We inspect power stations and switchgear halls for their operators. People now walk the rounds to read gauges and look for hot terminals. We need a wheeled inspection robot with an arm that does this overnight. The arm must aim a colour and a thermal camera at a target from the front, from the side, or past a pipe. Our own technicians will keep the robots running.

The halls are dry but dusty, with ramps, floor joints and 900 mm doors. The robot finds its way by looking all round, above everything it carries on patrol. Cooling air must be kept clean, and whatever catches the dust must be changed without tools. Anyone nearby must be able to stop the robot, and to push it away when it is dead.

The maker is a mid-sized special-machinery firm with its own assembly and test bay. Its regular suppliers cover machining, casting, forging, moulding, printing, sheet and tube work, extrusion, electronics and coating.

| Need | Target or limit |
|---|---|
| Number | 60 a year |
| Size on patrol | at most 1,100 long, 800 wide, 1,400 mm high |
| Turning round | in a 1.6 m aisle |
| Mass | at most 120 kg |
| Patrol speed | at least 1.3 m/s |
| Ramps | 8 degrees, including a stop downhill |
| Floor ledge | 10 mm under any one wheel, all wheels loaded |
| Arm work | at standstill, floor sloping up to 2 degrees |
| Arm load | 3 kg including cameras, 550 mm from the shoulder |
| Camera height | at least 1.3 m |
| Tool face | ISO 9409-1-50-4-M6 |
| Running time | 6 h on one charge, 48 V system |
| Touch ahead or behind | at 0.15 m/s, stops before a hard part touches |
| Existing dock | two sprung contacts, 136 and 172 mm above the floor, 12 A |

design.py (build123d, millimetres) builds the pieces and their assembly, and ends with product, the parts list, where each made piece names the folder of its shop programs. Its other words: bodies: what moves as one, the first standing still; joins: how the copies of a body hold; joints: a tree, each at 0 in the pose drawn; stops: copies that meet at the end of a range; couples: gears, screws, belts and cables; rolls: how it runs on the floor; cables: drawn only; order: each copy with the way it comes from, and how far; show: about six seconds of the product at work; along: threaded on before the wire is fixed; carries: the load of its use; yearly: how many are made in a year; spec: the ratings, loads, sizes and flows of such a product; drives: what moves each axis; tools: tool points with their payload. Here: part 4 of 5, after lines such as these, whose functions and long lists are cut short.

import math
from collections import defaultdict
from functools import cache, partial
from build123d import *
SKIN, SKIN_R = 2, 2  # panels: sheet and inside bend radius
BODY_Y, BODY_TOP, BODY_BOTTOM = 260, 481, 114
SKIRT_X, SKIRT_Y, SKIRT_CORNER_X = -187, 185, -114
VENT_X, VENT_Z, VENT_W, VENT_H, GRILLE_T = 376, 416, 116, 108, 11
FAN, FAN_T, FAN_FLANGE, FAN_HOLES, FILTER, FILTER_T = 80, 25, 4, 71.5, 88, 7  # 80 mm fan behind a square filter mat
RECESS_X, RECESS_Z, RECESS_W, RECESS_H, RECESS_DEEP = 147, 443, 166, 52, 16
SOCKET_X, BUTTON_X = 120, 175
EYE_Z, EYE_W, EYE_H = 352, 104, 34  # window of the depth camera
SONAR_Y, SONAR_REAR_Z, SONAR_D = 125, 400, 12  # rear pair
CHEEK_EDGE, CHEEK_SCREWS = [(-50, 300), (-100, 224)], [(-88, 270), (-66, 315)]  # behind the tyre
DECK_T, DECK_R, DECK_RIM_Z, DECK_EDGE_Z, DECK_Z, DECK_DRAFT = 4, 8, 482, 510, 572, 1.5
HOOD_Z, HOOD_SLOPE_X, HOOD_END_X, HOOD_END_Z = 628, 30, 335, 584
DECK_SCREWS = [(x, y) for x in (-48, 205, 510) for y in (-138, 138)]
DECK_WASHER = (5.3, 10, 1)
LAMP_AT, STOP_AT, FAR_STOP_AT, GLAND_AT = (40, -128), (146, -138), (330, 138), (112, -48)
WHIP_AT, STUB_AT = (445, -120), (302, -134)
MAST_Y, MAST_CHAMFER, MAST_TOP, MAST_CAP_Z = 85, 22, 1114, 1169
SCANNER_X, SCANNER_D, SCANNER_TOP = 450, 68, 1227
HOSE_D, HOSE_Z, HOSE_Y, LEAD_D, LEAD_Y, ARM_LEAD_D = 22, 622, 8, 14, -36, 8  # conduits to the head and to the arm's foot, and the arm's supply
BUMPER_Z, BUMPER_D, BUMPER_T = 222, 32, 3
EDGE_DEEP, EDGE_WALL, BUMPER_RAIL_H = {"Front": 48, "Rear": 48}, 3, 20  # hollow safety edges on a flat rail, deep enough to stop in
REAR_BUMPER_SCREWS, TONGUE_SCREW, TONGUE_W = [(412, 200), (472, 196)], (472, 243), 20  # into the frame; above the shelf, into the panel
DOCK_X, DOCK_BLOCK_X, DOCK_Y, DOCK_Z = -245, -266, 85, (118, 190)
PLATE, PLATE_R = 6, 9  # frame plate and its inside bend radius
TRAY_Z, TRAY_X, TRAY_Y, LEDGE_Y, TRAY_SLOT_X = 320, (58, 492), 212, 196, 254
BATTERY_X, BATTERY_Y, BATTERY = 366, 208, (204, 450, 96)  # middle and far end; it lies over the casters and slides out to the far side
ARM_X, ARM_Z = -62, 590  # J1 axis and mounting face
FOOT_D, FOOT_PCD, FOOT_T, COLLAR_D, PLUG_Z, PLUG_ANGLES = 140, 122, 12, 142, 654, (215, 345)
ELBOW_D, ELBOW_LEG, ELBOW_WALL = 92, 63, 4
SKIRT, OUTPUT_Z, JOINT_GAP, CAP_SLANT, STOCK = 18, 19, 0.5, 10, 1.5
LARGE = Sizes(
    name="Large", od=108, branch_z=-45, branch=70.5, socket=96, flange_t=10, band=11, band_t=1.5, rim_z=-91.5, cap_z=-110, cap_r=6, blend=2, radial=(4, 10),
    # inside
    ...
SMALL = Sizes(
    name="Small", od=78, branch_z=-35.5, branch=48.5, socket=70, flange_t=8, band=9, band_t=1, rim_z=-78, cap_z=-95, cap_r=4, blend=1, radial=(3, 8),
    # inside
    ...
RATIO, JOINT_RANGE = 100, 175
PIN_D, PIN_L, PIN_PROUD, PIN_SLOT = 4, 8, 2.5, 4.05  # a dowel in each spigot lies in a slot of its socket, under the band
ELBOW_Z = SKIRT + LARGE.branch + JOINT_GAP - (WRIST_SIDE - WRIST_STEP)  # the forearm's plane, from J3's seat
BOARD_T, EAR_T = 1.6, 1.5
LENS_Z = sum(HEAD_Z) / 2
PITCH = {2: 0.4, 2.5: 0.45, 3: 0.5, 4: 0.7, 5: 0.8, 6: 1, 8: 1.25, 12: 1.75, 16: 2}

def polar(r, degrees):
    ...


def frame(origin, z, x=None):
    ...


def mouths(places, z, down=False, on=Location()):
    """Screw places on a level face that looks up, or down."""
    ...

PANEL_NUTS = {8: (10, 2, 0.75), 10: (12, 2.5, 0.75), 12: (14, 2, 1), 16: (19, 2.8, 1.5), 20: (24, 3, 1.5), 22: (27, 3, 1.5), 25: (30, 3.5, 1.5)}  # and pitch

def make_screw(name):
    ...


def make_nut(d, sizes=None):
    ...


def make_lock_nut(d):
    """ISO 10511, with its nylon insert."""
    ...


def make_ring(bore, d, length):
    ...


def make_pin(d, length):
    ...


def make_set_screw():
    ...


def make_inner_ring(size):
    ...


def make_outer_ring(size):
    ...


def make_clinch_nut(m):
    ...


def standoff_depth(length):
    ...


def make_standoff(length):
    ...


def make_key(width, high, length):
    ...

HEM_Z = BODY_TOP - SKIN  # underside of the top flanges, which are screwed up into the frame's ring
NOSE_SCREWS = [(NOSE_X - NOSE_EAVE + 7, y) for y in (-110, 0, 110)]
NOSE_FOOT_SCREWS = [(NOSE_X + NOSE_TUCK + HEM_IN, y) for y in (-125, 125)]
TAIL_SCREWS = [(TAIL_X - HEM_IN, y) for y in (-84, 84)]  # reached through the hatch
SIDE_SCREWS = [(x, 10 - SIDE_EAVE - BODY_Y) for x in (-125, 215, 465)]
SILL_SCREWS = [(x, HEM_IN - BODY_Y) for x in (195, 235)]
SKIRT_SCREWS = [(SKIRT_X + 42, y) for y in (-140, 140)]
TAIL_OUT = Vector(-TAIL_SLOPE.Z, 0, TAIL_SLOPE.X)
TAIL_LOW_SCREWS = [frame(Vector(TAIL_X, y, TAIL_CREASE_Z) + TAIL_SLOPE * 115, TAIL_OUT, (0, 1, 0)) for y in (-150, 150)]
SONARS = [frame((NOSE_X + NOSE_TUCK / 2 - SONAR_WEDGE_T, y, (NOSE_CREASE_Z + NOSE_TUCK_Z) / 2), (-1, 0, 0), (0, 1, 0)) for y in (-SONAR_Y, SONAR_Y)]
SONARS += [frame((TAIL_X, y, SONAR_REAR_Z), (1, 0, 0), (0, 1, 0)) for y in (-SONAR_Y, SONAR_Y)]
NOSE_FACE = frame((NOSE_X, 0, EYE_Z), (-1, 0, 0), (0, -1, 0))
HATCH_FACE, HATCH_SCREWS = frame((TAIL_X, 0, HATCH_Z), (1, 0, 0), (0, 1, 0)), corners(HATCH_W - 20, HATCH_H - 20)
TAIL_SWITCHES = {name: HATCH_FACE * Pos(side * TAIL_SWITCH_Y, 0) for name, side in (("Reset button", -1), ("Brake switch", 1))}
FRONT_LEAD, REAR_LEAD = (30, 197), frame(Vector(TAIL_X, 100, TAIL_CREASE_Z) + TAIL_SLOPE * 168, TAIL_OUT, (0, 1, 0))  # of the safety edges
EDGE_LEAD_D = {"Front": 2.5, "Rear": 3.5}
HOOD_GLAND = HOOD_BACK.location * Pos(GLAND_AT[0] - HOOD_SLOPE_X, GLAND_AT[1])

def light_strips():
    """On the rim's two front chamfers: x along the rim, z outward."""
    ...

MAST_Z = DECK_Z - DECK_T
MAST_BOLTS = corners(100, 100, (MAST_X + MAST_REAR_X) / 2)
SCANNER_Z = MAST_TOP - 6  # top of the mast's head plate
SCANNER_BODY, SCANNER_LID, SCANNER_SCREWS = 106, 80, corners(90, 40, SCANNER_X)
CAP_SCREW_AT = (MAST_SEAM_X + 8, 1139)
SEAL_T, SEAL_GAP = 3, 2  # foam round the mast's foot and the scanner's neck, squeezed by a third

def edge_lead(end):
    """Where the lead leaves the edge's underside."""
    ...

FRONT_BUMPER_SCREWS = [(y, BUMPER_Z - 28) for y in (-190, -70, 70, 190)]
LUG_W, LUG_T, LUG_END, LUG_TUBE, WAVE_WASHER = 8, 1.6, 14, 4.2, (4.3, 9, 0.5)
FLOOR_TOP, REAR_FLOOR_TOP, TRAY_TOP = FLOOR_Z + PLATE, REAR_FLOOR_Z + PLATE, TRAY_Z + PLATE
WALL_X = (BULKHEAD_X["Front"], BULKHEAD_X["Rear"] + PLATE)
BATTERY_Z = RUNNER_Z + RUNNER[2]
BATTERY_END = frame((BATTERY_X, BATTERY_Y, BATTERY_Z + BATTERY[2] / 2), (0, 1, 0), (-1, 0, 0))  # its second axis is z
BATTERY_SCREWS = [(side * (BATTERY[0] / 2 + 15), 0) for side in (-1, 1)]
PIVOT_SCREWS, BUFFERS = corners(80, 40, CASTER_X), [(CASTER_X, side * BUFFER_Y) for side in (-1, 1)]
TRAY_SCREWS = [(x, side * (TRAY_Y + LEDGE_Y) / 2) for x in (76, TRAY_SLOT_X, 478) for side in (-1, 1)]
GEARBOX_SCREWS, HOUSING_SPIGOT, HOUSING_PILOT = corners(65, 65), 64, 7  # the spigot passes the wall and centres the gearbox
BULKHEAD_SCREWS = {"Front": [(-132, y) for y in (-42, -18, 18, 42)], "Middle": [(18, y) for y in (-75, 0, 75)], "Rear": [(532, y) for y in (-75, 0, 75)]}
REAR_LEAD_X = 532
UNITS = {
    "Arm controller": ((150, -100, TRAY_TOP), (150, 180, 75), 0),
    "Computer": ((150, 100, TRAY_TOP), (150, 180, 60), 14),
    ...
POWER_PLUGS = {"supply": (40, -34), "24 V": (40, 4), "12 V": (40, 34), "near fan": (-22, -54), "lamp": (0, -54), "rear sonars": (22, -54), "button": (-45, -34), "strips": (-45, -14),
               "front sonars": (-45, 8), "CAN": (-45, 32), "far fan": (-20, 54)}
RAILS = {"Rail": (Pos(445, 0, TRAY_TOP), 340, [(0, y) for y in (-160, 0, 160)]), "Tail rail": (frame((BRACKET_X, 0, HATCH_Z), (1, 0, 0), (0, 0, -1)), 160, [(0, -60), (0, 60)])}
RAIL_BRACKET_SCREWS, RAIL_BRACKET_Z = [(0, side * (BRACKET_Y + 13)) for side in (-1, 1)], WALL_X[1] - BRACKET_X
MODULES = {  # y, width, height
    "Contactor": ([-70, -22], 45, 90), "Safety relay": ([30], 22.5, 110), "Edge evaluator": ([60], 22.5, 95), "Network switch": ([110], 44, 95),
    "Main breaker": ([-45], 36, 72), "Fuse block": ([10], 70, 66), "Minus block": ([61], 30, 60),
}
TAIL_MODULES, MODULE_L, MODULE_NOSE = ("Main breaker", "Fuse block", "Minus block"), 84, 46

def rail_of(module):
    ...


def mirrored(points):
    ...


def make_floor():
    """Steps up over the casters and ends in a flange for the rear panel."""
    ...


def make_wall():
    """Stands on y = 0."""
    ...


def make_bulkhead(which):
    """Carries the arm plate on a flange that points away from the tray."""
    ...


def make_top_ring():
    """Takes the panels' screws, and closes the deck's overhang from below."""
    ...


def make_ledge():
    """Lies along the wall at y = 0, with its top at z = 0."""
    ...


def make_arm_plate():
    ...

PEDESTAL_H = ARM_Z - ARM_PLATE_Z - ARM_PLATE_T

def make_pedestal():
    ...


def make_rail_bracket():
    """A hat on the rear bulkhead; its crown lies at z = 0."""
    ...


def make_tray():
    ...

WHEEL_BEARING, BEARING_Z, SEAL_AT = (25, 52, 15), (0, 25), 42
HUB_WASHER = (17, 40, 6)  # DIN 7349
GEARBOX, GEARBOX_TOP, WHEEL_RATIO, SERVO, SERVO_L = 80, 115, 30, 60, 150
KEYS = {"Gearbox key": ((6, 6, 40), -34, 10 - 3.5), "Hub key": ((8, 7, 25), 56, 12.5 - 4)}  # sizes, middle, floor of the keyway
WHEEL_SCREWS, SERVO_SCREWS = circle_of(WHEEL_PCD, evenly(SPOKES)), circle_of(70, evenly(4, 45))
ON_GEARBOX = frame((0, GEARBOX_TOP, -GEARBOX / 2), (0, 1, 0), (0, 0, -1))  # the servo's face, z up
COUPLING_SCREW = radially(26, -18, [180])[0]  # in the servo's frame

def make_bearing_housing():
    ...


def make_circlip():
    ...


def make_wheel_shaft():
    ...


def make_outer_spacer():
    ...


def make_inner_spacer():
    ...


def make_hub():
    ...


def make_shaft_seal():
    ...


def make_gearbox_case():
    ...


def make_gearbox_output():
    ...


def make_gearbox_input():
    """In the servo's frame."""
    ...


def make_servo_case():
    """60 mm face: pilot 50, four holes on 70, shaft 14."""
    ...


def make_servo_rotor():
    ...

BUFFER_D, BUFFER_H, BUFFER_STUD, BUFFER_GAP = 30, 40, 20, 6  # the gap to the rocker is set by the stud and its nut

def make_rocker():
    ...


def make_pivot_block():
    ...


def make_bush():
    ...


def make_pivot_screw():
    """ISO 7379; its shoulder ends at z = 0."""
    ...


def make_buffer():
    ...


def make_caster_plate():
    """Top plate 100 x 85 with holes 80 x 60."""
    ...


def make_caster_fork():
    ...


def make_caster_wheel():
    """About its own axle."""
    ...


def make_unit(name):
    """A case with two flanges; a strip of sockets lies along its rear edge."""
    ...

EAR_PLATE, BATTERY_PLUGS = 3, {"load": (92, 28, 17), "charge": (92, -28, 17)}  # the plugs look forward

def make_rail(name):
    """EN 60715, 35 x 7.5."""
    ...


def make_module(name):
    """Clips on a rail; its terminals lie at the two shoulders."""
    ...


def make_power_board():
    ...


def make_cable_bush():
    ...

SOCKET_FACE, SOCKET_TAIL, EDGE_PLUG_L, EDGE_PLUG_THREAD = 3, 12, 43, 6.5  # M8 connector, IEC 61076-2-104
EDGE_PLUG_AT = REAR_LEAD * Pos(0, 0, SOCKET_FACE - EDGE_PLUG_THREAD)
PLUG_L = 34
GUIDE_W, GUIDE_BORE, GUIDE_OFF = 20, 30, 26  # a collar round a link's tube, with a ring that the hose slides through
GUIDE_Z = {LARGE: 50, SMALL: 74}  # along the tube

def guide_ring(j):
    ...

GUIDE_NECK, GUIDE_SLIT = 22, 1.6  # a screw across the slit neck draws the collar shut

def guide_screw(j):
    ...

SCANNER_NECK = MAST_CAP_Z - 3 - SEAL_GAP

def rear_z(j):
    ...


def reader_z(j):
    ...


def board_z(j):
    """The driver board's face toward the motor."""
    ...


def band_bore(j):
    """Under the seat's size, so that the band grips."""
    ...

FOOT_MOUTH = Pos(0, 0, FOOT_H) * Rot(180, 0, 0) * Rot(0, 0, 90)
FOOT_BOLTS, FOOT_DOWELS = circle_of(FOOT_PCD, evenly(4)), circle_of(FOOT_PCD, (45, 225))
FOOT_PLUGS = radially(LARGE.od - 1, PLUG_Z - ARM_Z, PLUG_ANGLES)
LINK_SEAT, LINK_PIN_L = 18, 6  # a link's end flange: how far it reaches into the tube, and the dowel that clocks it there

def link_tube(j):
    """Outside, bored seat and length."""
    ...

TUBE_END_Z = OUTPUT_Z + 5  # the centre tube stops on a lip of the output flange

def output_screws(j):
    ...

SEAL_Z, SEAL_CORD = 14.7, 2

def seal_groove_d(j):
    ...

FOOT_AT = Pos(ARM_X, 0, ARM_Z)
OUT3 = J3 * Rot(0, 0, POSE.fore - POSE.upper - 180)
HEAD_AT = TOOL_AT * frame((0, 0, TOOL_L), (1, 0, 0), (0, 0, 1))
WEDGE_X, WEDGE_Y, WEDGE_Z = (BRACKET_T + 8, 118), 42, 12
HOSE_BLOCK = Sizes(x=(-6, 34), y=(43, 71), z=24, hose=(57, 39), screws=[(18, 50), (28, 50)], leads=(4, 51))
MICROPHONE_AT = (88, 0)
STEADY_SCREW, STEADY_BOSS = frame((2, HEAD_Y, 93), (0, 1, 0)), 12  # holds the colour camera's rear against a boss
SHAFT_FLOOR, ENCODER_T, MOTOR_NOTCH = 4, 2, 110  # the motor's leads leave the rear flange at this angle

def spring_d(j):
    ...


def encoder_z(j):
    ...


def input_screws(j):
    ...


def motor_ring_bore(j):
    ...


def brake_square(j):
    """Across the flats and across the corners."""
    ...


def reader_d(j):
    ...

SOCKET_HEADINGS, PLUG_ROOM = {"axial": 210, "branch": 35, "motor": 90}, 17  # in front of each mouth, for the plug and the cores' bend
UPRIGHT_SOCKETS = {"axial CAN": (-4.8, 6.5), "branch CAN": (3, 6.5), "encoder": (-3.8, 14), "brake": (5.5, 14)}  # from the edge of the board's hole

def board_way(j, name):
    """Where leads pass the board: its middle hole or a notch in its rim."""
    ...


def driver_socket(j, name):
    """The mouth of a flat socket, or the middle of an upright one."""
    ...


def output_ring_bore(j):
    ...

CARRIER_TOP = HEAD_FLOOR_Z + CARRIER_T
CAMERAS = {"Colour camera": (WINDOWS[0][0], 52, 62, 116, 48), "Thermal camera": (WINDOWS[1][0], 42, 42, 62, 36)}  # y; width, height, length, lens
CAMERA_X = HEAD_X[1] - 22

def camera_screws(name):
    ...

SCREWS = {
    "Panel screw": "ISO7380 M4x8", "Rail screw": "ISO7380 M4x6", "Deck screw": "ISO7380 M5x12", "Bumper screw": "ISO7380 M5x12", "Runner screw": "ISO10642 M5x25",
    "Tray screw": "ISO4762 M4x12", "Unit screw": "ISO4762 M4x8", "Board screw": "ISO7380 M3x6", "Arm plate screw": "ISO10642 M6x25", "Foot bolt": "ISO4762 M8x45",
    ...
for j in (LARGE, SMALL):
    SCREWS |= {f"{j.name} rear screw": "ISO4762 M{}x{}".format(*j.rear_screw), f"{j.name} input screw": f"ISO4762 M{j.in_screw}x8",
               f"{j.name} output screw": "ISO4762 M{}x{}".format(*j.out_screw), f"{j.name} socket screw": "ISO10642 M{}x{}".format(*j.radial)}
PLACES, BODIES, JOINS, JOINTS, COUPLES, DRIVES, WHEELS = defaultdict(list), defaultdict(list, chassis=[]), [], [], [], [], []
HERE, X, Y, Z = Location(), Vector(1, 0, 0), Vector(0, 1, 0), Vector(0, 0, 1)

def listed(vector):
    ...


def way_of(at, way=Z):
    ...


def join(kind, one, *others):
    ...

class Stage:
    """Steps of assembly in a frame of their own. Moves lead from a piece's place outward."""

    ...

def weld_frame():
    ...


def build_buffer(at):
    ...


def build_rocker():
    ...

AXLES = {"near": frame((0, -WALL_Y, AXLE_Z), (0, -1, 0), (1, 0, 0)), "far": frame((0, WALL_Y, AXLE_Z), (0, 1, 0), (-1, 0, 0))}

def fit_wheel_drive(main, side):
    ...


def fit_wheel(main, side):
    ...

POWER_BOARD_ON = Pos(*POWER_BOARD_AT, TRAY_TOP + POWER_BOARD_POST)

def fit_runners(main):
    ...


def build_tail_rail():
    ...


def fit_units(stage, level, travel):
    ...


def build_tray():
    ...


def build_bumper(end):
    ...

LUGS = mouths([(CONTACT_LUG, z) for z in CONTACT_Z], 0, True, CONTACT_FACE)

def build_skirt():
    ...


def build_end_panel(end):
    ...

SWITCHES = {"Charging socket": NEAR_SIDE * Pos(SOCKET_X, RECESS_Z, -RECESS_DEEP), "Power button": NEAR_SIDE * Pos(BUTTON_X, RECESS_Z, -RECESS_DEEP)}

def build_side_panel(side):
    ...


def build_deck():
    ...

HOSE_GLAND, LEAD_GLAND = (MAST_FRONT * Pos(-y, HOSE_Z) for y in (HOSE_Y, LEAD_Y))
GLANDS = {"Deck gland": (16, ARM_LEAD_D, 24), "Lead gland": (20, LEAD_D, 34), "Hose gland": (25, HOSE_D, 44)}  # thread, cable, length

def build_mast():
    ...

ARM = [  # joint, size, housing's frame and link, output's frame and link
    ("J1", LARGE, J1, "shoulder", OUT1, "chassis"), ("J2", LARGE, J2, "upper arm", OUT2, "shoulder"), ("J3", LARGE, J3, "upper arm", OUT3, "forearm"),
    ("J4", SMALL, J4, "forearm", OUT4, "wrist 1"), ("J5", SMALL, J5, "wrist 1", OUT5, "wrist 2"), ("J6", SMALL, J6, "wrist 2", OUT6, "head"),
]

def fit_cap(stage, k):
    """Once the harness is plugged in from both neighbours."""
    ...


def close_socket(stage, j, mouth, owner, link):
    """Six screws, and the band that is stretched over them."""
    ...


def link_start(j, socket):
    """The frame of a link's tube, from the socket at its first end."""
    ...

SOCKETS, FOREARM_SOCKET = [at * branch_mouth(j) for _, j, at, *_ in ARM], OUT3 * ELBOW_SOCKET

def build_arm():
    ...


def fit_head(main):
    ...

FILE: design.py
def fit_panels(main):
    """They go on last and come off first, with the battery behind the far one; deck, mast, arm and wheels stay."""
    nose = build_end_panel("Front")
    nose.add(build_bumper("Front"), Z * -60)
    nose.fit("Panel screw", mouths(NOSE_FOOT_SCREWS, BUMPER_Z - BUMPER_T / 2, down=True), 120)
    main.add(nose, X * -180)
    main.fit("Bumper screw", mouths(FRONT_BUMPER_SCREWS, -BUMPER_T, True, Plane.YZ.offset(WALL_X[0]).location), 200)
    main.add(build_skirt(), Z * -110)
    main.fit("Panel screw", mouths(SKIRT_SCREWS, BODY_BOTTOM, down=True), 30)
    main.add(build_end_panel("Rear"), X * 130)
    main.fit("Panel screw", TAIL_LOW_SCREWS, 30)
    main.put("Battery", Y * 520, at=BATTERY_END)
    main.fit("Battery screw", mouths(BATTERY_SCREWS, EAR_PLATE, on=BATTERY_END), 70)
    for side, out in (("near", -1), ("far", 1)):
        main.add(build_side_panel(side), Y * out * 140)
    main.fit("Panel screw", mouths(mirrored(SILL_SCREWS), BODY_BOTTOM, down=True), 100)
    for places, out in ((NOSE_SCREWS, -X), (TAIL_SCREWS, X), (SIDE_SCREWS, -Y), ([(x, -y) for x, y in SIDE_SCREWS], Y)):
        main.step([main.copy("Panel screw", at) for at in mouths(places, HEM_Z, down=True)], Z * -60, out * 100)
    main.add(build_bumper("Rear"), X * 360)
    main.fit("Bumper screw", [frame((x, out * (BODY_Y + BUMPER_T), z), Y * out) for out in (-1, 1) for x, z in REAR_BUMPER_SCREWS])
    main.fit("Panel screw", [frame((TONGUE_SCREW[0], out * (BODY_Y + BUMPER_T), TONGUE_SCREW[1]), Y * out) for out in (-1, 1)])
    main.fit("Edge plug", [EDGE_PLUG_AT], 20)
    main.fit("Hatch", [HATCH_FACE], 20)
    main.fit("Panel screw", mouths(HATCH_SCREWS, SKIN, on=HATCH_FACE))


def build_robot():
    main = Stage("robot")
    main.add(weld_frame())
    join("press", "Floor-1", main.put("Cable bush", Z * 400, at=Pos(REAR_LEAD_X, REAR_LEAD.position.Y, REAR_FLOOR_TOP)))
    for at in BUFFERS:
        main.add(build_buffer(at), Z * -30)
    main.add(build_rocker(), Z * -80)
    main.fit("Pivot bolt", mouths(PIVOT_SCREWS, REAR_FLOOR_TOP), 400)
    for side in AXLES:
        fit_wheel_drive(main, side)
    fit_runners(main)
    fit_units(main, FLOOR_TOP, 400)
    main.add(build_tail_rail(), X * 160)
    main.fit("Unit screw", mouths(RAIL_BRACKET_SCREWS, RAIL_BRACKET_Z + SKIN, on=RAILS["Tail rail"][0]), 160)
    main.add(build_tray(), Z * 260)
    main.fit("Tray screw", mouths(TRAY_SCREWS, TRAY_TOP), 260)
    plate = main.put("Arm plate", Z * 30)
    main.fit("Arm plate screw", mouths(sum(BULKHEAD_SCREWS.values(), []), DECK_Z - DECK_T - 0.2), 40)
    join("press", plate, *main.fit("Foot dowel", mouths(FOOT_DOWELS, -30, on=FOOT_AT), 30))
    main.put("Pedestal", Z * 50, at=FOOT_AT * Pos(0, 0, -PEDESTAL_H))
    foot = main.put("Arm foot", Z * 30, at=FOOT_AT)
    main.fit("Foot bolt", mouths(FOOT_BOLTS, FOOT_T, on=FOOT_AT), 140)
    for side, out in (("near", -1), ("far", 1)):
        main.put("Wheel cheek", Y * out * 100, at=Pos(0, out * (BODY_Y - SKIN / 2) + SKIN / 2))
        main.fit("Panel screw", [frame((x, out * BODY_Y, z), Y * out) for x, z in CHEEK_SCREWS])
        fit_wheel(main, side)
    main.add(build_deck(), Z * 220)
    main.fit("Deck washer", mouths(DECK_SCREWS, DECK_Z), 120)
    main.fit("Deck screw", mouths(DECK_SCREWS, DECK_Z + DECK_WASHER[2]), 120)
    main.add(build_mast(), Z * 130)
    main.fit("Mast bolt", mouths(MAST_BOLTS, MAST_Z + PLATE), 570)
    main.step([main.copy("Scanner"), main.copy("Scanner window", Pos(SCANNER_X, 0, MAST_CAP_Z + 5)), main.copy("Scanner lid", Pos(SCANNER_X, 0, SCANNER_TOP - 6))], Z * 30)
    main.fit("Scanner screw", mouths(SCANNER_SCREWS, SCANNER_Z + 6), 130)
    main.put("Scanner seal", Z * 80, at=Pos(SCANNER_X, 0, SCANNER_NECK))
    main.put("Mast cap", Z * 190)
    main.fit("Mast cap screw", [frame((CAP_SCREW_AT[0], out * (MAST_Y + 1.6), CAP_SCREW_AT[1]), Y * out) for out in (-1, 1)])
    join("glue", "Deck-1", main.put("Foot collar", Z * 70, at=Pos(ARM_X, 0, HOOD_Z)))
    for name, at in zip(("Foot power plug", "Foot data plug"), FOOT_PLUGS):
        main.fit(name, [FOOT_AT * at], 40)
    main.add(build_arm(), Z * 40)
    close_socket(main, LARGE, FOOT_AT * FOOT_MOUTH, foot, "chassis")
    fit_cap(main, 0)
    fit_head(main)
    fit_panels(main)
    return main.steps


ORDER = build_robot()


# ---------------------------------------------------------------- cables
def laid(d, points, body="chassis", at=HERE, bend=3.4):
    """Points and directions along straight runs whose corners are bent at a radius of so many diameters."""
    points = [(at * Pos(p)).position for p in points]
    ways = [(b - a).normalized() for a, b in zip(points, points[1:])]
    run = [(points[0], ways[0])]
    for corner, one, other in zip(points[1:], ways, ways[1:]):
        angle = one.get_angle(other)
        start, inward, count = corner - one * (bend * d * math.tan(math.radians(angle / 2))), (other - one * one.dot(other)).normalized(), math.ceil(angle / 31)
        for k in range(count + 1):
            along, across_ = polar(1, angle * k / count)
            run.append((start + (one * across_ + inward * (1 - along)) * (bend * d), one * along + inward * across_))
    run.append((points[-1], ways[-1]))
    return [[body, listed(p), listed(way)] for k, (p, way) in enumerate(run) if k == 0 or (p - run[k - 1][0]).length > 0.5]


def backward(run):
    return [[body, p, [-v + 0.0 for v in way]] for body, p, way in reversed(run)]


def cable(d, run, finish="black rubber"):
    return {"d": d, "finish": finish, "through": run}


def lead(d, *points, **words):
    return cable(d, laid(d, [Vector(p) for p in points], **words))


def over(at, z):
    return Vector(at.X, at.Y, z)


def hop(d, start, end, z):
    return lead(d, start, over(start, z), over(end, z), end)


def drop(d, end, z, *points):
    """From a fitting along points, then at height z to a terminal."""
    return lead(d, *points, over(end, z), end)


def socket(name, y=0):
    at, (length, _, high), _ = UNITS[name]
    return Vector(at) + Vector(length / 2 - 12, y, high + 6)


def terminal(name, side, y=0, k=0):
    """On the tray's rail the leads come from above, on the tail's from above (side -1) and below."""
    ys, _, high = MODULES[name]
    across, z = (MODULE_L / 2, 24) if name in TAIL_MODULES else (33, high - 22)
    return (RAILS[rail_of(name)][0] * Pos(side * across, ys[k] + y, z)).position


def plug(name):
    return (POWER_BOARD_ON * Pos(*POWER_PLUGS[name], BOARD_T)).position


def on(at, z):
    return (at * Pos(0, 0, z)).position


# The arm's harness: two cores of 1.5 mm2 for 48 V, and between them the CAN pair. Its plugs (XT30, 10.2 x 5.2, and JST GH) pass the tubes one after the other.
HARNESS = [(2.2, -2.5, ""), (2.2, 2.5, ""), (1, -0.6, " CAN"), (1, 0.6, " CAN")]  # diameter, place across the harness, kind of socket
CORE_BEND, PLUG_DEEP = 3.1, 10  # a flat plug's contacts lie so far behind its socket's mouth


def to_socket(j, name, way, aside=0):
    """A core's points from where it passes the board to its plug on the cap side."""
    top, end = board_z(j) - BOARD_T, driver_socket(j, name)
    if name in UPRIGHT_SOCKETS:
        end += X * aside
        return [over(way, top - 10.5), over(end, top - 10.5), over(end, top - 7.3)]
    end += Vector(polar(aside, SOCKET_HEADINGS[name] + 90)) - Vector(polar(PLUG_DEEP, SOCKET_HEADINGS[name]))
    return [over(way, top - 2.6), over(end, top - 2.6)]


def axial_run(k, d, aside, kind):
    """From a joint's output flange through the centre tube to its board."""
    _, j, at, link, _, out_link = ARM[k]
    way = Vector(polar(aside, SOCKET_HEADINGS["axial"] + 90))
    return laid(d, [over(way, TUBE_END_Z), way], out_link, at) + laid(d, [over(way, encoder_z(j)), *to_socket(j, "axial" + kind, way, aside)], link, at, CORE_BEND)


def branch_run(k, d, aside, kind):
    """From a joint's board past the motor to its branch."""
    _, j, at, link, _, _ = ARM[k]
    way, pocket = board_way(j, "branch") + Y * aside, (j.sleeve + j.od) / 4 - j.wall / 2
    down = [over(way, board_z(j) + 6), (pocket, aside, rear_z(j)), (pocket, aside, j.branch_z), (j.branch - 3, aside, j.branch_z)]
    return laid(d, [*to_socket(j, "branch" + kind, way, aside)[::-1], *down], link, at, CORE_BEND)


def arm_cables():
    cables = []
    for core in HARNESS:
        d, aside, kind = core
        axial, branch = ([run(k, *core) for k in range(6)] for run in (axial_run, branch_run))
        centre = over(Vector(axial[0][0][1]), PLUG_Z)
        foot = laid(d, [on(FOOT_AT * FOOT_PLUGS[bool(kind)] * Pos(0, aside), -8), centre, centre + Z * 12])
        elbow = laid(d, [(0, aside, OUTPUT_Z + 20), (0, aside, ELBOW_Z), (ELBOW_LEG, aside, ELBOW_Z)], "forearm", OUT3)
        runs = [foot + axial[0], branch[0] + axial[1], branch[1] + backward(branch[2]), backward(axial[2]) + elbow + backward(branch[3]), *(backward(axial[k]) + backward(branch[k + 1]) for k in (3, 4))]
        cables += [cable(d, run) for run in runs]
    for _, j, at, link, _, _ in ARM:
        coil, low, words = (j.stator - 2 * j.rim + j.air + 2) / 4 + 1, j.stack_z - j.stack - j.winding, dict(body=link, at=at, bend=CORE_BEND)
        for aside in (-3.5, 0, 3.5):
            way = board_way(j, "motor") - X * aside
            notch = [(Rot(0, 0, MOTOR_NOTCH) * Pos(r, aside, z)).position for r, z in ((coil, low), (coil, low - 3), (j.brake[0] / 2 + 4, rear_z(j) + 1))]
            cables.append(lead(j.phase_lead, *notch, over(way, board_z(j) + 4), *to_socket(j, "motor", way, aside), **words))
        for name, aside, r, z in (("brake", 2, j.brake[0] / 2, rear_z(j) - 6), ("encoder", -2, reader_d(j) / 2, reader_z(j) - BOARD_T / 2)):
            way = board_way(j, "signal") + X * aside
            cables.append(lead(1, (aside, r, z), over(way, z), *to_socket(j, name, way), **words))  # flat leads, by their thickness
    return cables


def hanging(d, points, first, last, finish="black rubber"):
    """A cable that hangs free through points (body, place); first and last are its directions at the ends."""
    places = [Vector(p) for _, p in points]
    ways = [first, *(((b - a).normalized() + (c - b).normalized()).normalized() for a, b, c in zip(places, places[1:], places[2:])), last]
    return cable(d, [[body, listed(p), listed(way)] for (body, _), p, way in zip(points, places, ways)], finish)


def through_guide(j, socket, link, way):
    ring = link_start(j, socket) * Pos(0, 0, GUIDE_Z[j]) * guide_ring(j)
    return [(link, on(ring, way * z)) for z in (-GUIDE_W, GUIDE_W)]


def outer_cables():
    start, back = HEAD_AT * Pos(HOSE_BLOCK.leads[0], *HOSE_BLOCK.hose), way_of(HEAD_AT, -X)
    # The hose is 1.8 m long, of which the arm takes 1.4 at full reach. It slides through a guide on each link, and its slack lies on the deck's far side
    hose = [("head", start.position), ("head", start.position + back * 30), ("wrist 1", (72, -8, 1000)), ("forearm", (120, -50, 890)), ("forearm", (84, -100, 800)), ("forearm", (8, -100, 808)),
            ("forearm", (-6, -26, 850)), *through_guide(SMALL, FOREARM_SOCKET, "forearm", -1), ("upper arm", (152, -17, 684)), ("upper arm", (190, 39, 646)), ("upper arm", (169, 96, 643)),
            *through_guide(LARGE, SOCKETS[1], "upper arm", -1), ("chassis", (-45, 158, 642)), ("chassis", (-23, 234, 567)), ("chassis", (113, 222, 568)), ("chassis", (215, 67, 615)),
            ("chassis", on(HOSE_GLAND, 60)), ("chassis", on(HOSE_GLAND, 8))]
    power, data = (FOOT_AT * at for at in FOOT_PLUGS)
    lying = DECK_Z + 4.5
    arm_lead = [on(power, PLUG_L), (-160, -76, 622), (-128, -112, 584), (-66, -158, lying), (40, -163, lying), (92, -150, 592), (104, -122, 660), (116, -82, 700), on(HOOD_GLAND, 48), on(HOOD_GLAND, 8)]
    data_lead = [on(data, PLUG_L), (150, -28, 652), on(LEAD_GLAND, 80), on(LEAD_GLAND, 8)]
    return [hanging(HOSE_D, hose, back, X), hanging(ARM_LEAD_D, [("chassis", p) for p in arm_lead], way_of(power), -way_of(HOOD_GLAND), "grey rubber"), hanging(LEAD_D, [("chassis", p) for p in data_lead], way_of(data), X)]


CAMERA_LEAD_D = 4  # each camera has an Ethernet cable of its own, from the switch through the hose


def head_cables():
    x, y, words = *HOSE_BLOCK.leads, dict(body="head", at=HEAD_AT)
    cables = [lead(CAMERA_LEAD_D, (x, lane, HOSE_BLOCK.hose[1]), (x, lane, 68), (-26, lane, 68), (-26, side, LENS_Z), (CAMERA_X - length, side, LENS_Z), **words)
              for lane, (side, _, _, length, _) in zip((y + 2.5, y - 2.5), CAMERAS.values())]
    for y in (-1, 1):
        x = MICROPHONE_AT[0]
        cables.append(lead(1, (x, y, WEDGE_Z + 6.5), (x, y, 68), (60, y, 68), (40, 20 + y, 68), (40, 20 + y, LENS_Z - CAMERAS["Colour camera"][2] / 2), **words))
    return cables


CORE = {6: 5, 4: 4.4, 2.5: 3.6, 1.5: 3}  # single cores: mm2 and diameter
SLOT_X = TRAY_SLOT_X - 5


def rise(d, start, end, z):
    """From a unit on the floor up through the tray's slot, and at height z to a terminal."""
    low = BATTERY_Z - 20
    return drop(d, end, z, start, over(start, low), (SLOT_X, start.Y, low), (SLOT_X, start.Y, z))


def power_cables():
    """Plus and minus of the 48 V, each a core of its own."""
    breaker, fuse, minus, first, second = (partial(terminal, name, k=k) for name, k in (("Main breaker", 0), ("Fuse block", 0), ("Minus block", 0), ("Contactor", 0), ("Contactor", 1)))
    cables = [hop(CORE[6], breaker(1, 9), fuse(1), 336), hop(CORE[6], breaker(1, -9), minus(1), 326), hop(CORE[1.5], fuse(-1, 9), plug("supply") + Y * 2, 456), hop(CORE[1.5], minus(-1, 9), plug("supply") - Y * 2, 456)]
    for k, (area, unit, y) in enumerate(((4, "Wheel drive", 56), (2.5, "Arm controller", 70))):
        d, pole, z = CORE[area], 14 * k - 7, 462 + 6 * k
        cables += [hop(d, fuse(-1, 17 * k - 26), second(1, pole), z), hop(d, second(-1, pole), first(-1, pole), 416 + 6 * k), hop(d, first(1, pole), socket(unit, y), 436 + 6 * k), hop(d, minus(-1, 9 * k - 9), socket(unit, y + 8), z)]
    for k, side in enumerate((-1, 1)):
        load, charge = ((BATTERY_END * Pos(at)).position + Z * side * 5 for at in BATTERY_PLUGS.values())
        loop, diodes = BATTERY_X - BATTERY[0] / 2 - 50, partial(socket, "Charge diodes")  # the loop is slack to pull the plugs
        cables.append(drop(CORE[6], breaker(-1, 9 * side), 468 + 6 * k, load, (loop, load.Y, load.Z), (loop, 170, load.Z), (SLOT_X, 140 + 5 * side, load.Z), (SLOT_X, 140 + 5 * side, 468 + 6 * k)))
        cables.append(drop(CORE[2.5], diodes(20 + 4 * side), charge.Z, charge, (loop, charge.Y, charge.Z)))
        lug, middle = (LUGS[k] * Pos(LUG_END, 0, LUG_TUBE / 2)).position, sum(DOCK_Z) / 2 + side * 6
        cables.append(drop(CORE[2.5], diodes(4 * side), 200, lug, lug - Y * 16, (DOCK_X + 8, lug.Y - 16, lug.Z), (SKIRT_X - 16, -10, middle), (-70, -10, middle), (0, 4 * side - 20, 200)))
    data, inlet = (BATTERY_END * Pos(BATTERY_PLUGS["load"])).position, SWITCHES["Charging socket"]  # the load plug has two small contacts for the pack's CAN
    cables.append(drop(3, socket("Computer", 55), 410, data, (loop, data.Y, data.Z), (loop, 176, data.Z), (SLOT_X, 154, data.Z), (SLOT_X, 154, 410)))
    return [*cables, drop(8, diodes(-20), 200, on(inlet, -26), (SOCKET_X, -160, RECESS_Z), (10, -130, RECESS_Z), (10, -130, 200))]

def body_cables():
    front_edge, rear_edge, loop = edge_lead("Front"), edge_lead("Rear"), on(EDGE_PLUG_AT, EDGE_PLUG_L + 30)  # the loop is slack to draw the plug
    under_bush = on(REAR_LEAD, (REAR_LEAD_X - REAR_LEAD.position.X) / TAIL_OUT.X)
    relay, edges, switch = (partial(terminal, name) for name in ("Safety relay", "Edge evaluator", "Network switch"))
    reset, release, pilot = (lambda z, at=at: on(at, z) for at in (*TAIL_SWITCHES.values(), SWITCHES["Charging socket"] * Pos(7, 0)))
    stop = lambda k, z: Vector(*STOP_AT, z) + X * 4.5 * k  # its three contacts' leads
    cables = [
        hop(4, plug("24 V"), socket("Converter 24 V", -10), 390), hop(4, plug("12 V"), socket("Converter 12 V", -10), 402),
        hop(4, socket("Converter 24 V"), socket("Computer", 70), 420), hop(3, socket("Converter 24 V", 10), relay(-1, 7), 444), hop(3, socket("Converter 12 V", 8), switch(-1, 14), 424),
        hop(3, relay(1, -7), terminal("Contactor", 1, 17, 1), 450), hop(3, relay(1), terminal("Contactor", 1, -17), 474), hop(4, relay(1, 7), edges(1, 7), 446),
        hop(3, relay(-1, -3), socket("Wheel drive", 20), 456), hop(3, relay(-1, 3), socket("Arm controller", 55), 450),
        hop(3, plug("CAN"), socket("Computer", -30), 412), hop(3, socket("Wheel drive", 40), socket("Computer", -76), 426),
        hop(4, socket("Computer", 40), switch(-1, 4), 436), hop(4, socket("Arm controller", 40), switch(-1, -14), 486),
        rise(4, socket("Router", -36), switch(-1, -5), 456), rise(4, socket("Braking resistor"), socket("Wheel drive", -62), 400),
        rise(4, socket("Arm braking resistor"), socket("Arm controller", -45), 430), hop(3, socket("Arm controller", -65), socket("Wheel drive", -21), 432),
        rise(3, socket("Charge diodes", -11), socket("Computer", 0), 408), drop(3, socket("Wheel drive", 8), RECESS_Z, pilot(-26), pilot(-56)),
        drop(3, relay(1, 3), 454, reset(-26), reset(-70), (530, -120, 454), (495, -120, 454)),
        drop(3, terminal("Fuse block", -1, 26), 458, release(-26), release(-50), over(release(-50), 458)),
        drop(3, stop(1, DECK_Z - 44), 504, release(-26), release(-70), (530, 120, 448), (495, 120, 448), (460, 70, 504)),
        drop(3, socket("Wheel drive", -50), 492, stop(-1, DECK_Z - 44), stop(-1, 492)),
        drop(3, relay(1, -3.5), 442, release(-26) - Z * 5, release(-70) - Z * 5, (530, 126, 442), (495, 126, 442)),
        drop(4, relay(-1, -7), 498, stop(0, DECK_Z - 44), stop(0, 498)),
        # From button to button, which puts their contacts in series
        lead(4, stop(0, DECK_Z - 44) + Y * 5, stop(0, DECK_Z - 57) + Y * 5, (*FAR_STOP_AT, DECK_Z - 57), (*FAR_STOP_AT, DECK_Z - 44), bend=CORE_BEND),
        drop(3, plug("lamp"), 535, (*LAMP_AT, DECK_Z - 14), (*LAMP_AT, 535)),
        drop(3, plug("button"), RECESS_Z, on(SWITCHES["Power button"], -26), on(SWITCHES["Power button"], -50)),
        drop(4, socket("Computer", -56), 430, on(NOSE_FACE, -28), (-60, 0, EYE_Z), (0, 44, 430)),
        drop(EDGE_LEAD_D["Front"], edges(-1), 450, front_edge, over(front_edge, FRONT_LEAD[1]), (-140, *FRONT_LEAD), (-140, FRONT_LEAD[0], 450)),
        lead(EDGE_LEAD_D["Rear"], rear_edge, over(rear_edge, loop.Z), loop, on(EDGE_PLUG_AT, EDGE_PLUG_L)),
        drop(2.5, edges(1, -7), 450, on(REAR_LEAD, -SOCKET_TAIL), under_bush, over(under_bush, 450)),
        drop(5, switch(1, -12), 510, (SCANNER_X, 0, SCANNER_Z), (SCANNER_X, 0, 510)),
        *(drop(CAMERA_LEAD_D, switch(1, 10 + 2 * y), 490, on(HOSE_GLAND, 8) + Y * y, (440, HOSE_Y + y, HOSE_Z), (440, HOSE_Y + y, 490)) for y in (-2.5, 2.5)),
        drop(6, socket("Arm controller", 10), 520, on(LEAD_GLAND, 8), on(LEAD_GLAND, -30), (452, -14, HOSE_Z), (452, -14, 520)),
        drop(ARM_LEAD_D, socket("Arm controller", -20), 478, on(HOOD_GLAND, 8), on(HOOD_GLAND, -140)),
    ]
    for k, at in enumerate((WHIP_AT, STUB_AT)):
        cables.append(rise(3, socket("Router", 14 * k), Vector(*at, DECK_Z - 12), 504 + 6 * k))
    for k, (side, at) in enumerate(AXLES.items()):
        out, start = 2 * k - 1, at * ON_GEARBOX * Pos(SERVO / 2 + 10, 0, SERVO_L - 13)
        cables += [
            drop(8, socket("Wheel drive", -36 + 30 * k), start.position.Z, start.position, start.position - Y * out * 36, (250, out * 110 - 40, start.position.Z)),
            drop(2.5, plug(f"{side} fan"), VENT_Z, (VENT_X - FAN / 2, out * (BODY_Y - 12), VENT_Z), (VENT_X - 56, out * (BODY_Y - 12), VENT_Z), (VENT_X - 70, out * 220, VENT_Z)),
            drop(2.5, plug("strips"), 446, on(light_strips()[k], 0), on(light_strips()[k], -76), (-135, out * 140, 446)),
            drop(3, plug("front sonars"), 438, on(SONARS[k], -22), on(SONARS[k], -60), (0, out * 110, 438)),
            drop(3, plug("rear sonars"), 452, on(SONARS[2 + k], -22), on(SONARS[2 + k], -50), (530, out * SONAR_Y, 452)),
        ]
    return cables


# ---------------------------------------------------------------- materials and bought parts
SHEET, BAR, CAST, STEEL, SHAFT = "aluminium 5052-H32", "aluminium 6061-T6", "aluminium A356", "mild steel S235", "steel C45"
WHITE, BLACK, ORANGE, DECK_GREY = "#eeeeec paint", "#1c1d1f paint", "#ee7426 paint", "#2b2e31 plastic"
HIGH_TENSILE = ("Large", "Small", "Reducer", "Foot", "Gearbox", "Servo", "Pivot", "Tool")
PIECES = {name: {"bought": size, "finish": "blackened steel" if name.startswith(HIGH_TENSILE) else "stainless steel"} for name, size in SCREWS.items() if name in PLACES}


def made(material, finish, *names, **words):
    PIECES.update({name: {"folder": name.lower().replace(" ", "_"), "material": material, "finish": finish, **words} for name in names})


def bought(title, *parts):
    """Each part of a unit: name, material, finish, grams and its threads."""
    for name, material, finish, grams, *threads in parts:
        PIECES[name] = {"bought": title, "material": material, "finish": finish, "grams": grams, **({"threads": threads} if threads else {})}


def threads(d, places, depth, male=False, pitch=None):
    """Along -z of each place."""
    return [{"male": male, "d": d, "pitch": pitch or PITCH[d], "from": listed(at.position), "to": listed(on(at, -depth))} for at in places]


def panel_thread(d, length):
    return threads(d, [HERE], length, True, PANEL_NUTS[d][2])[0]


made(SHEET, BLACK, "Floor", "Wall", "Front bulkhead", "Middle bulkhead", "Rear bulkhead", "Top ring", "Ledge", "Battery tray", "Head bracket")
made(SHEET, WHITE, "Front panel", "Rear panel", "Near panel", "Far panel", "Skirt", "Hatch", "Wheel cheek", "Mast front", "Mast rear", "Mast foot", "Mast head plate")
made(SHEET, "aluminium", "Tray", "Rail bracket", "Carrier")
made(BAR, "aluminium", "Arm plate", "Pedestal", "Pivot block", "Bearing housing", "Outer spacer")
made(BAR, BLACK, "Arm foot", "Tool flange", "Clamp disc")
made(BAR, ORANGE, "Upper arm tube", "Forearm tube")
made(CAST, ORANGE, "Elbow")
made(STEEL, WHITE, "Rear bumper plate", "Bumper lug")
made(STEEL, BLACK, "Rear bumper rail", "Rocker")
made(SHEET, BLACK, "Front bumper plate", "Front bumper rail")  # light, to keep the weight behind the axle
made(SHAFT, "blackened steel", "Wheel shaft", "Hub", "Inner spacer")
made("ABS", DECK_GREY, "Deck")
made("PA12", "#2b2e31 paint", "Near wheel arch", "Far wheel arch", "Foot collar")
made("PA12", BLACK, "Mast cap", "Dock block", "Hose block")
made("PA12", WHITE, "Dock box", "Switch recess", "Sonar wedge", "Head shell", "Head bezel", "Head wedge")
made("PA12", "#c9cacb paint", "Grille")
made("acrylic", "#3a3c3f plastic", "Mast strip")
made("foam", "black foam", "Battery pad", "Scanner seal")
made("acetal (POM)", "white plastic", "Runner")
made("copper", "nickel", "Contact")
made("FR4", "green", "Power board")
for j, (gear, motor, brake) in ((LARGE, ((938, 276, 120), (273, 112), (210, 18))), (SMALL, ((350, 150, 50), (84, 33), (85, 7)))):
    size = j.name
    made(CAST, ORANGE, f"{size} housing")
    made(BAR, "aluminium", f"{size} output flange", f"{size} rear flange", f"{size} centre tube", f"{size} encoder hub")
    made(BAR, ORANGE, f"{size} link flange")
    made(SHAFT, "blackened steel", f"{size} rotor shaft", f"{size} brake hub")
    made("PA12", "#2a2b2d paint", f"{size} cap")
    made("FR4", "green", f"{size} driver board")
    bought("thin section ball bearing {} x {} x {}, shielded".format(*j.tube_bearing), *((f"{size} tube bearing {ring}", "steel", "steel", 3.5 if j is LARGE else 1.8) for ring in ("outer", "inner")))
    bought(f"conduit guide, ring {GUIDE_BORE} on a slit collar {GUIDE_W} wide, for a tube of {link_tube(j)[0]}",
           (f"{size} hose guide", "PA6", "black plastic", 24, *threads(4, [guide_screw(j) * Pos(0, 0, -(GUIDE_NECK + GUIDE_SLIT) / 2)], (GUIDE_NECK - GUIDE_SLIT) / 2)))
    bought(f"slit push-in rubber cable bush, hole {j.tube[1]}, bore {j.tube[1] - 2:g}", (f"{size} harness bush", "rubber", "black rubber", 0.4 if j is LARGE else 0.25))
    bought(f"rubber cover band {band_bore(j):g} x {j.band}", (f"{size} band", "rubber", "black rubber", j.band / 2))
    bought("wave spring washer, {:g} x {} x {}, free height {:g}, {} N at {}".format(spring_d(j), *j.spring[:2], 2 * j.spring[2], 90 if j is LARGE else 40, j.spring[2]),
           (f"{size} wave spring", "spring steel", "bright steel", 1.8 if j is LARGE else 0.95))
    PIECES[f"{size} wave spring"]["flexible"] = True
    # Its input end is tapped to order by its maker.
    bought(f"hollow strain wave reducer, high-torque series, size {j.size}, {RATIO} to 1, {j.rated} N m, flange {j.gear_od}, input on {j.in_pcd}, with crossed roller bearing",
           (f"{size} reducer case", "steel", "steel", gear[0]),
           (f"{size} reducer output", "steel", "steel", gear[1], *threads(j.out_screw[0], mouths(output_screws(j), OUTPUT_Z), 9)),
           (f"{size} reducer input", "steel", "steel", gear[2], *threads(j.in_screw, mouths(input_screws(j), j.in_z, down=True), 5)))
    bought(f"frameless torque motor {j.stator} x {j.stack}, bore {j.rotor}, {1.25 if j is LARGE else 0.25} N m, 48 V",
           (f"{size} stator", "steel and copper", "copper", motor[0]), (f"{size} rotor", "steel and magnets", "steel", motor[1]))
    bought(f"slim spring-applied brake {1.2 if j is LARGE else 0.4} N m, 24 V, for a square hub of {brake_square(j)[0]}", (f"{size} brake", "steel", "blackened steel", brake[0]), (f"{size} brake disc", "steel", "steel", brake[1]))
    bought(f"dual absolute magnetic encoder, rings for {motor_ring_bore(j)} and {output_ring_bore(j)}, 19 bit, 3.3 V", (f"{size} encoder reader", "FR4", "blue plastic", 9),
           (f"{size} motor encoder ring", "steel", "dark grey", 10), (f"{size} output encoder ring", "steel", "dark grey", 6 if j is LARGE else 2.5))
    PIECES[f"{size} O-ring"] = {"bought": f"ORING {seal_groove_d(j)}x{SEAL_CORD}"}
bought("thin section ball bearing 6807, 35 x 47 x 7", ("Large bearing outer", "steel", "steel", 19), ("Large bearing inner", "steel", "steel", 10))
PIECES |= {name: {"bought": size} for name, size in {
    "Small bearing outer": "BEARING 6805", "Small bearing inner": "BEARING 6805", "Wheel bearing outer": "BEARING 6205", "Wheel bearing inner": "BEARING 6205",
    "Clinch nut M4": "CLINCH M4", "Clinch nut M6": "CLINCH M6", "Clinch stud": "STUD M3x10", "Camera nut": "ISO4032 M3", "Buffer nut": "ISO4032 M8", "Deck washer": "ISO7089 M5", "Wave washer": "DIN137 M4",
    "Fan nut": "ISO10511 M4", "Caster nut": "ISO7040 M8", "Pivot nut": "ISO7040 M12", "Hub nut": "ISO7040 M16", "Foot dowel": "ISO2338 6x40", "Tool dowel": "ISO2338 6x12",
    "Spigot dowel": f"ISO2338 {PIN_D}x{PIN_L}", "Link dowel": f"ISO2338 {PIN_D}x{LINK_PIN_L}", "Set screw": "ISO4026 M5x6"}.items()}
PIECES["Hub nut"]["finish"] = "brass"  # yellow zinc on steel
bought("heavy washer DIN7349 {} x {} x {}".format(*HUB_WASHER), ("Hub washer", "steel", "blackened steel", 48))
for length in (6, 10, 13, 18):
    bought(f"brass board spacer M3 x {length}, stud and tapped hole",
           (f"Standoff {length}", "brass", "brass", 0.2 * length + 0.2, *threads(3, [HERE], 6, True), *threads(3, [Pos(0, 0, length)], standoff_depth(length))))
for d, (flats, high, pitch) in PANEL_NUTS.items():
    bought(f"thin panel nut M{d}x{pitch}, hexagon {flats}, {high} thick, brass", (f"Panel nut M{d}", "brass", "nickel", round((0.866 * flats ** 2 - 0.785 * d ** 2) * high / 120, 1), *threads(d, [Pos(0, 0, high)], high, pitch=pitch)))
for name, (sizes, _, _) in KEYS.items():
    bought("parallel key DIN6885 A {} x {} x {}, steel C45".format(*sizes), (name, SHAFT, "bright steel", 10.5))
for name, (d, _, length) in GLANDS.items():
    bought(f"{'cable gland' if d == 16 else 'conduit fitting'} M{d} x 1.5", (name, "PA6", "black plastic", length / 2, panel_thread(d, 9)))
bought("wheel 330 x 56, solid tyre on a cast five-spoke rim with a dust disc", ("Rim", "aluminium", "#a9abad paint", 1050), ("Wheel disc", "PP", "black plastic", 50), ("Tyre", "rubber", "black rubber", 2300))
bought(f"right-angle planetary gearbox {GEARBOX}, {WHEEL_RATIO} to 1, 80 N m, hollow output 20",
       ("Gearbox case", "aluminium and steel", "aluminium", 2300, *threads(6, mouths(GEARBOX_SCREWS, 0), 14), *threads(5, mouths(SERVO_SCREWS, 0, on=ON_GEARBOX), 12)),
       ("Gearbox output", "steel", "steel", 330), ("Gearbox input", "steel", "steel", 150, *threads(5, [COUPLING_SCREW * Pos(0, 0, 1)], 7)))
bought("bore circlip DIN 472 52 x 2, groove 55 x 2.15", ("Bore circlip", "spring steel", "blackened spring steel", 8.8))
bought("servo motor 48 V 400 W, 3000 rpm, 1.27 N m, with encoder and a brake of 0.7 N m", ("Servo case", "steel and copper", "black paint", 1350), ("Servo rotor", "steel", "steel", 450))
bought("rotary shaft seal 35 x 52 x 7, type A, nbr", ("Shaft seal", "rubber", "black rubber", 18))
bought("plate caster 100 x 32, polyurethane tread, swivelling, holes 80 x 60, 150 kg", ("Caster plate", "zinc steel", "zinc steel", 295), ("Caster fork", "zinc steel", "zinc steel", 304), ("Caster wheel", "rubber", "#55585a plastic", 198))
bought("flanged plain bush 16 x 18 x 17, flange 24, plastic", ("Pivot bush", "PA6", "dark grey plastic", 1.6))
bought("shoulder screw 16 x 120, M12, ISO 7379, 12.9", ("Pivot screw", "steel", "blackened steel", 240, *threads(12, [HERE], 18, True)))
bought(f"rubber stop buffer {BUFFER_D} x {BUFFER_H}, M8 stud", ("Buffer", "rubber", "black rubber", 55, *threads(8, [Pos(0, 0, BUFFER_STUD)], BUFFER_STUD, True)))
bought("lithium iron phosphate battery 48 V 30 Ah, slide-in case with handle, management and protection board with shunt, charge gauge and CAN, thermistor, 60 A fuse and a fused charge port", ("Battery", "cells in a steel case", "#27509b paint", 14000))
for name, title, finish, grams in (
    ("Arm controller", "arm controller 48 V 720 W, 1200 W peak, with soft start, braking chopper at 62 V, a safe home output, CAN and Ethernet", "dark grey paint", 2000), ("Computer", "fanless industrial computer 24 V 45 W, with CAN and digital inputs", "aluminium", 1900),
    ("Wheel drive", "two-axis servo drive 48 V, 30 A peak an axis, with soft start, braking chopper, brake outputs, two enable inputs and a brake release input", "black paint", 600), ("Converter 24 V", "DC converter 48 V to 24 V 100 W", "aluminium", 220),
    ("Converter 12 V", "DC converter 48 V to 12 V 60 W", "aluminium", 220), ("Router", "wireless router 6 W, powered over Ethernet (802.3af, 48 V)", "blue paint", 350), ("Braking resistor", "braking resistor 5 ohm 100 W", "aluminium", 260),
    ("Arm braking resistor", "braking resistor 10 ohm 100 W", "aluminium", 260), ("Charge diodes", "ideal diode module, two inputs with a signal contact each, 60 V 20 A", "aluminium", 150),
    ("Main breaker", "two-pole DC circuit breaker and isolator 40 A, rail clip", "white plastic", 240), ("Contactor", "two-pole DC contactor 40 A, coil 24 V, rail clip", "grey plastic", 380),
    ("Safety relay", "two-channel safety relay 24 V, 0.8 s off-delay, monitored reset, rail clip", "yellow plastic", 190),
    ("Edge evaluator", "evaluator for two safety edges of 8.2 kohm, 24 V, two safe contacts, rail clip", "yellow plastic", 150),
    ("Network switch", "Ethernet switch 12 V, eight ports, four with power over Ethernet (802.3af, 45 W from its own step-up converter), rail clip", "dark grey paint", 420),
    ("Fuse block", "four fuse holders on a comb bar, rail clip, with DC fuses of 25 A, 16 A, 7.5 A and 2 A", "grey plastic", 240), ("Minus block", "distribution block 80 A, rail clip", "blue plastic", 70),
    ("Rail", "mounting rail EN 60715, 35 x 7.5", "zinc steel", 115), ("Tail rail", "mounting rail EN 60715, 35 x 7.5, 160 long", "zinc steel", 54),
    ("Depth camera", "depth camera 5 V 3 W, USB", "#9a9da0 plastic", 110), ("Light strip", "LED strip 12 V 1.5 W", "white plastic", 4),
):
    bought(title, (name, "sold as a unit", finish, grams))
for end, grams in (("Front", 270), ("Rear", 440)):
    bought(f"safety edge, hollow EPDM profile {BUMPER_D} x {EDGE_DEEP[end]} with a self-adhesive foot, made to length, 8.2 kohm", (f"{end} safety edge", "rubber", "#2d2f31 rubber", grams))
bought(f"filter mat G3, {FILTER} x {FILTER}, {FILTER_T} thick", ("Filter mat", "open-cell foam", "grey foam", 1.6))
bought(f"self-adhesive EPDM foam tape {DECK_T} x {SEAL_T}", ("Mast seal", "foam", "black foam", 1))
bought("bare ring terminal 2.5 mm2, M4", ("Lug", "copper, tinned", "tin", 1.2))
bought("case fan 80 mm, 12 V 2 W", ("Fan frame", "PBT", "black plastic", 44), ("Fan rotor", "PBT", "dark grey plastic", 30))
bought("low emergency stop switch for a 22 mm hole, mushroom 40, 3 NC, 60 V 2 A", ("Stop button", "PA6", "light grey plastic", 42, panel_thread(22, 14)), ("Stop button head", "PA6", "#d8283c plastic", 12))
bought("LED signal lamp 12 V 2 W, amber", ("Lamp base", "PA6", "black plastic", 30, panel_thread(22, 14)), ("Lamp dome", "PC", "#ffc21c plastic", 25))
bought("whip aerial 2.4 and 5 GHz", ("Whip aerial", "steel", "stainless steel", 30, panel_thread(8, 12)))
bought("stub aerial 4G", ("Stub aerial", "ABS", "dark grey plastic", 45, panel_thread(12, 12)))
bought("rubber grommet, hole 6, bore 3, panel 2", ("Grommet", "rubber", "black rubber", 0.3))
bought("push-in rubber cable bush, hole 12, bore 6", ("Cable bush", "rubber", "black rubber", 1.3))
bought("sealed sensor socket M8, three poles, panel thread M10 x 0.75, 60 V 3 A",
       ("Edge socket", "brass, nickel plated", "nickel", 6, panel_thread(10, SOCKET_TAIL), *threads(8, [Pos(0, 0, SOCKET_FACE)], 7, pitch=1)))
bought("sealed sensor plug M8, three poles, straight, 60 V 3 A", ("Edge plug", "brass and PA6", "black plastic", 6, *threads(8, [Pos(0, 0, EDGE_PLUG_THREAD)], EDGE_PLUG_THREAD, True, 1)))
bought("ultrasonic sensor M12, 12 V, NPN output", ("Sonar", "PBT", "light grey plastic", 14, panel_thread(12, 22)))
bought("panel push button 22 mm, momentary, 5 A, lit 12 V", ("Power button", "stainless steel", "#35e08a plastic", 30, panel_thread(22, 26)))
bought("panel push button 22 mm, momentary, 1 NO, 24 V 3 A", ("Reset button", "stainless steel", "blue plastic", 30, panel_thread(22, 26)))
bought("short panel key switch 22 mm, 2 positions, spring return, 1 NO + 1 NC, 60 V 3 A", ("Brake switch", "PA6", "black plastic", 45, panel_thread(22, 26)))
bought("charging socket 58 V 15 A with flap, and a pilot contact that the plug opens", ("Charging socket", "PA6", "black plastic", 35, panel_thread(22, 26)))
bought("circular power connector M16, two poles, 60 V 25 A, socket with plug", ("Foot power plug", "brass and PA6", "dark grey plastic", 35, panel_thread(16, 8)))
bought(f"circular signal connector M16, five poles, A-coded, socket with plug, tail for a conduit of {LEAD_D}", ("Foot data plug", "brass and PA6", "dark grey plastic", 35, panel_thread(16, 8)))
bought("laser scanner 360 degrees, 8 W, powered over Ethernet (802.3af, 48 V)",
       ("Scanner", "aluminium", "black paint", 700, *threads(4, [frame((CAP_SCREW_AT[0], out * SCANNER_BODY / 2, CAP_SCREW_AT[1]), Y * out) for out in (-1, 1)], 9)),
       ("Scanner window", "PC", "#a01230 plastic", 90), ("Scanner lid", "aluminium", "black paint", 40))
for name, title, grams in (("Colour camera", "zoom block camera 5 W, powered over Ethernet (802.3af, 48 V)", 420), ("Thermal camera", "thermal camera 640 x 512, 3 W, powered over Ethernet (802.3af, 48 V)", 190)):
    bought(title, (name, "aluminium", "black paint", grams, *threads(3, mouths(camera_screws(name), CARRIER_TOP, down=True), 7)))
PIECES["Colour camera"]["threads"] += threads(3, [STEADY_SCREW * Pos(0, 0, -STEADY_BOSS)], 6)
bought("optical window 58 x 3, tinted glass", ("Glass window", "glass", "#15181c plastic", 20))
bought("germanium window 44 x 3", ("Germanium window", "germanium", "#23262b plastic", 24))
bought("sealed microphone capsule 9.7 mm, 3 V", ("Microphone", "aluminium", "aluminium", 0.7))


if __name__ == "__main__":
    assembly = Compound(children=[
        *[at * make_floor() for at in PLACES["Floor"]],  # Floor
        *[at * make_clinch_nut(6) for at in PLACES["Clinch nut M6"]],  # Clinch nut M6
        *[at * make_bulkhead("Front") for at in PLACES["Front bulkhead"]],  # Front bulkhead
        *[at * make_bulkhead("Middle") for at in PLACES["Middle bulkhead"]],  # Middle bulkhead
        *[at * make_bulkhead("Rear") for at in PLACES["Rear bulkhead"]],  # Rear bulkhead
        *[at * make_wall() for at in PLACES["Wall"]],  # Wall
        *[at * make_ledge() for at in PLACES["Ledge"]],  # Ledge
        *[at * make_top_ring() for at in PLACES["Top ring"]],  # Top ring
        *[at * make_cable_bush() for at in PLACES["Cable bush"]],  # Cable bush
        *[at * make_buffer() for at in PLACES["Buffer"]],  # Buffer
        *[at * make_nut(8) for at in PLACES["Buffer nut"]],  # Buffer nut
        *[at * make_rocker() for at in PLACES["Rocker"]],  # Rocker
        *[at * make_caster_plate() for at in PLACES["Caster plate"]],  # Caster plate
        *[at * make_caster_fork() for at in PLACES["Caster fork"]],  # Caster fork
        *[at * make_caster_wheel() for at in PLACES["Caster wheel"]],  # Caster wheel
        *[at * make_screw("Caster bolt") for at in PLACES["Caster bolt"]],  # Caster bolt
        *[at * make_lock_nut(8) for at in PLACES["Caster nut"]],  # Caster nut
        *[at * make_pivot_block() for at in PLACES["Pivot block"]],  # Pivot block
        *[at * make_bush() for at in PLACES["Pivot bush"]],  # Pivot bush
        *[at * make_pivot_screw() for at in PLACES["Pivot screw"]],  # Pivot screw
        *[at * make_lock_nut(12) for at in PLACES["Pivot nut"]],  # Pivot nut
        *[at * make_screw("Pivot bolt") for at in PLACES["Pivot bolt"]],  # Pivot bolt
        *[at * make_bearing_housing() for at in PLACES["Bearing housing"]],  # Bearing housing
        *[at * make_outer_ring(WHEEL_BEARING) for at in PLACES["Wheel bearing outer"]],  # Wheel bearing outer
        *[at * make_inner_ring(WHEEL_BEARING) for at in PLACES["Wheel bearing inner"]],  # Wheel bearing inner
        *[at * make_outer_spacer() for at in PLACES["Outer spacer"]],  # Outer spacer
        *[at * make_inner_spacer() for at in PLACES["Inner spacer"]],  # Inner spacer
        *[at * make_circlip() for at in PLACES["Bore circlip"]],  # Bore circlip
        *[at * make_wheel_shaft() for at in PLACES["Wheel shaft"]],  # Wheel shaft
        *[at * make_shaft_seal() for at in PLACES["Shaft seal"]],  # Shaft seal
        *[at * make_key(*KEYS["Gearbox key"][0]) for at in PLACES["Gearbox key"]],  # Gearbox key
        *[at * make_gearbox_case() for at in PLACES["Gearbox case"]],  # Gearbox case
        *[at * make_gearbox_output() for at in PLACES["Gearbox output"]],  # Gearbox output
        *[at * make_gearbox_input() for at in PLACES["Gearbox input"]],  # Gearbox input
        *[at * make_servo_case() for at in PLACES["Servo case"]],  # Servo case
        *[at * make_servo_rotor() for at in PLACES["Servo rotor"]],  # Servo rotor
        *[at * make_screw("Servo screw") for at in PLACES["Servo screw"]],  # Servo screw
        *[at * make_set_screw() for at in PLACES["Set screw"]],  # Set screw
        *[at * make_screw("Gearbox screw") for at in PLACES["Gearbox screw"]],  # Gearbox screw
        *[at * make_key(*KEYS["Hub key"][0]) for at in PLACES["Hub key"]],  # Hub key
        *[at * make_hub() for at in PLACES["Hub"]],  # Hub
        *[at * make_ring(*HUB_WASHER) for at in PLACES["Hub washer"]],  # Hub washer
        *[at * make_lock_nut(16) for at in PLACES["Hub nut"]],  # Hub nut
        *[at * make_unit("Router") for at in PLACES["Router"]],  # Router
        *[at * make_screw("Unit screw") for at in PLACES["Unit screw"]],  # Unit screw
        *[at * make_unit("Braking resistor") for at in PLACES["Braking resistor"]],  # Braking resistor
        *[at * make_unit("Arm braking resistor") for at in PLACES["Arm braking resistor"]],  # Arm braking resistor
        *[at * make_unit("Charge diodes") for at in PLACES["Charge diodes"]],  # Charge diodes
        *[at * make_rail_bracket() for at in PLACES["Rail bracket"]],  # Rail bracket
        *[at * make_rail("Tail rail") for at in PLACES["Tail rail"]],  # Tail rail
        *[at * make_tray() for at in PLACES["Tray"]],  # Tray
        *[at * make_unit("Arm controller") for at in PLACES["Arm controller"]],  # Arm controller
        *[at * make_unit("Computer") for at in PLACES["Computer"]],  # Computer
        *[at * make_unit("Wheel drive") for at in PLACES["Wheel drive"]],  # Wheel drive
        *[at * make_unit("Converter 24 V") for at in PLACES["Converter 24 V"]],  # Converter 24 V
        *[at * make_unit("Converter 12 V") for at in PLACES["Converter 12 V"]],  # Converter 12 V
        *[at * make_standoff(10) for at in PLACES["Standoff 10"]],  # Standoff 10
        *[at * make_power_board() for at in PLACES["Power board"]],  # Power board
        *[at * make_screw("Board screw") for at in PLACES["Board screw"]],  # Board screw
        *[at * make_rail("Rail") for at in PLACES["Rail"]],  # Rail
        *[at * make_screw("Rail screw") for at in PLACES["Rail screw"]],  # Rail screw
        *[at * make_module("Main breaker") for at in PLACES["Main breaker"]],  # Main breaker
        *[at * make_module("Contactor") for at in PLACES["Contactor"]],  # Contactor
        *[at * make_module("Safety relay") for at in PLACES["Safety relay"]],  # Safety relay
        *[at * make_module("Fuse block") for at in PLACES["Fuse block"]],  # Fuse block
        *[at * make_module("Minus block") for at in PLACES["Minus block"]],  # Minus block
        *[at * make_module("Edge evaluator") for at in PLACES["Edge evaluator"]],  # Edge evaluator
        *[at * make_module("Network switch") for at in PLACES["Network switch"]],  # Network switch
        *[at * make_screw("Tray screw") for at in PLACES["Tray screw"]],  # Tray screw
        *[at * make_arm_plate() for at in PLACES["Arm plate"]],  # Arm plate
        *[at * make_screw("Arm plate screw") for at in PLACES["Arm plate screw"]],  # Arm plate screw
        *[at * make_pin(6, 40) for at in PLACES["Foot dowel"]],  # Foot dowel
        *[at * make_pedestal() for at in PLACES["Pedestal"]],  # Pedestal
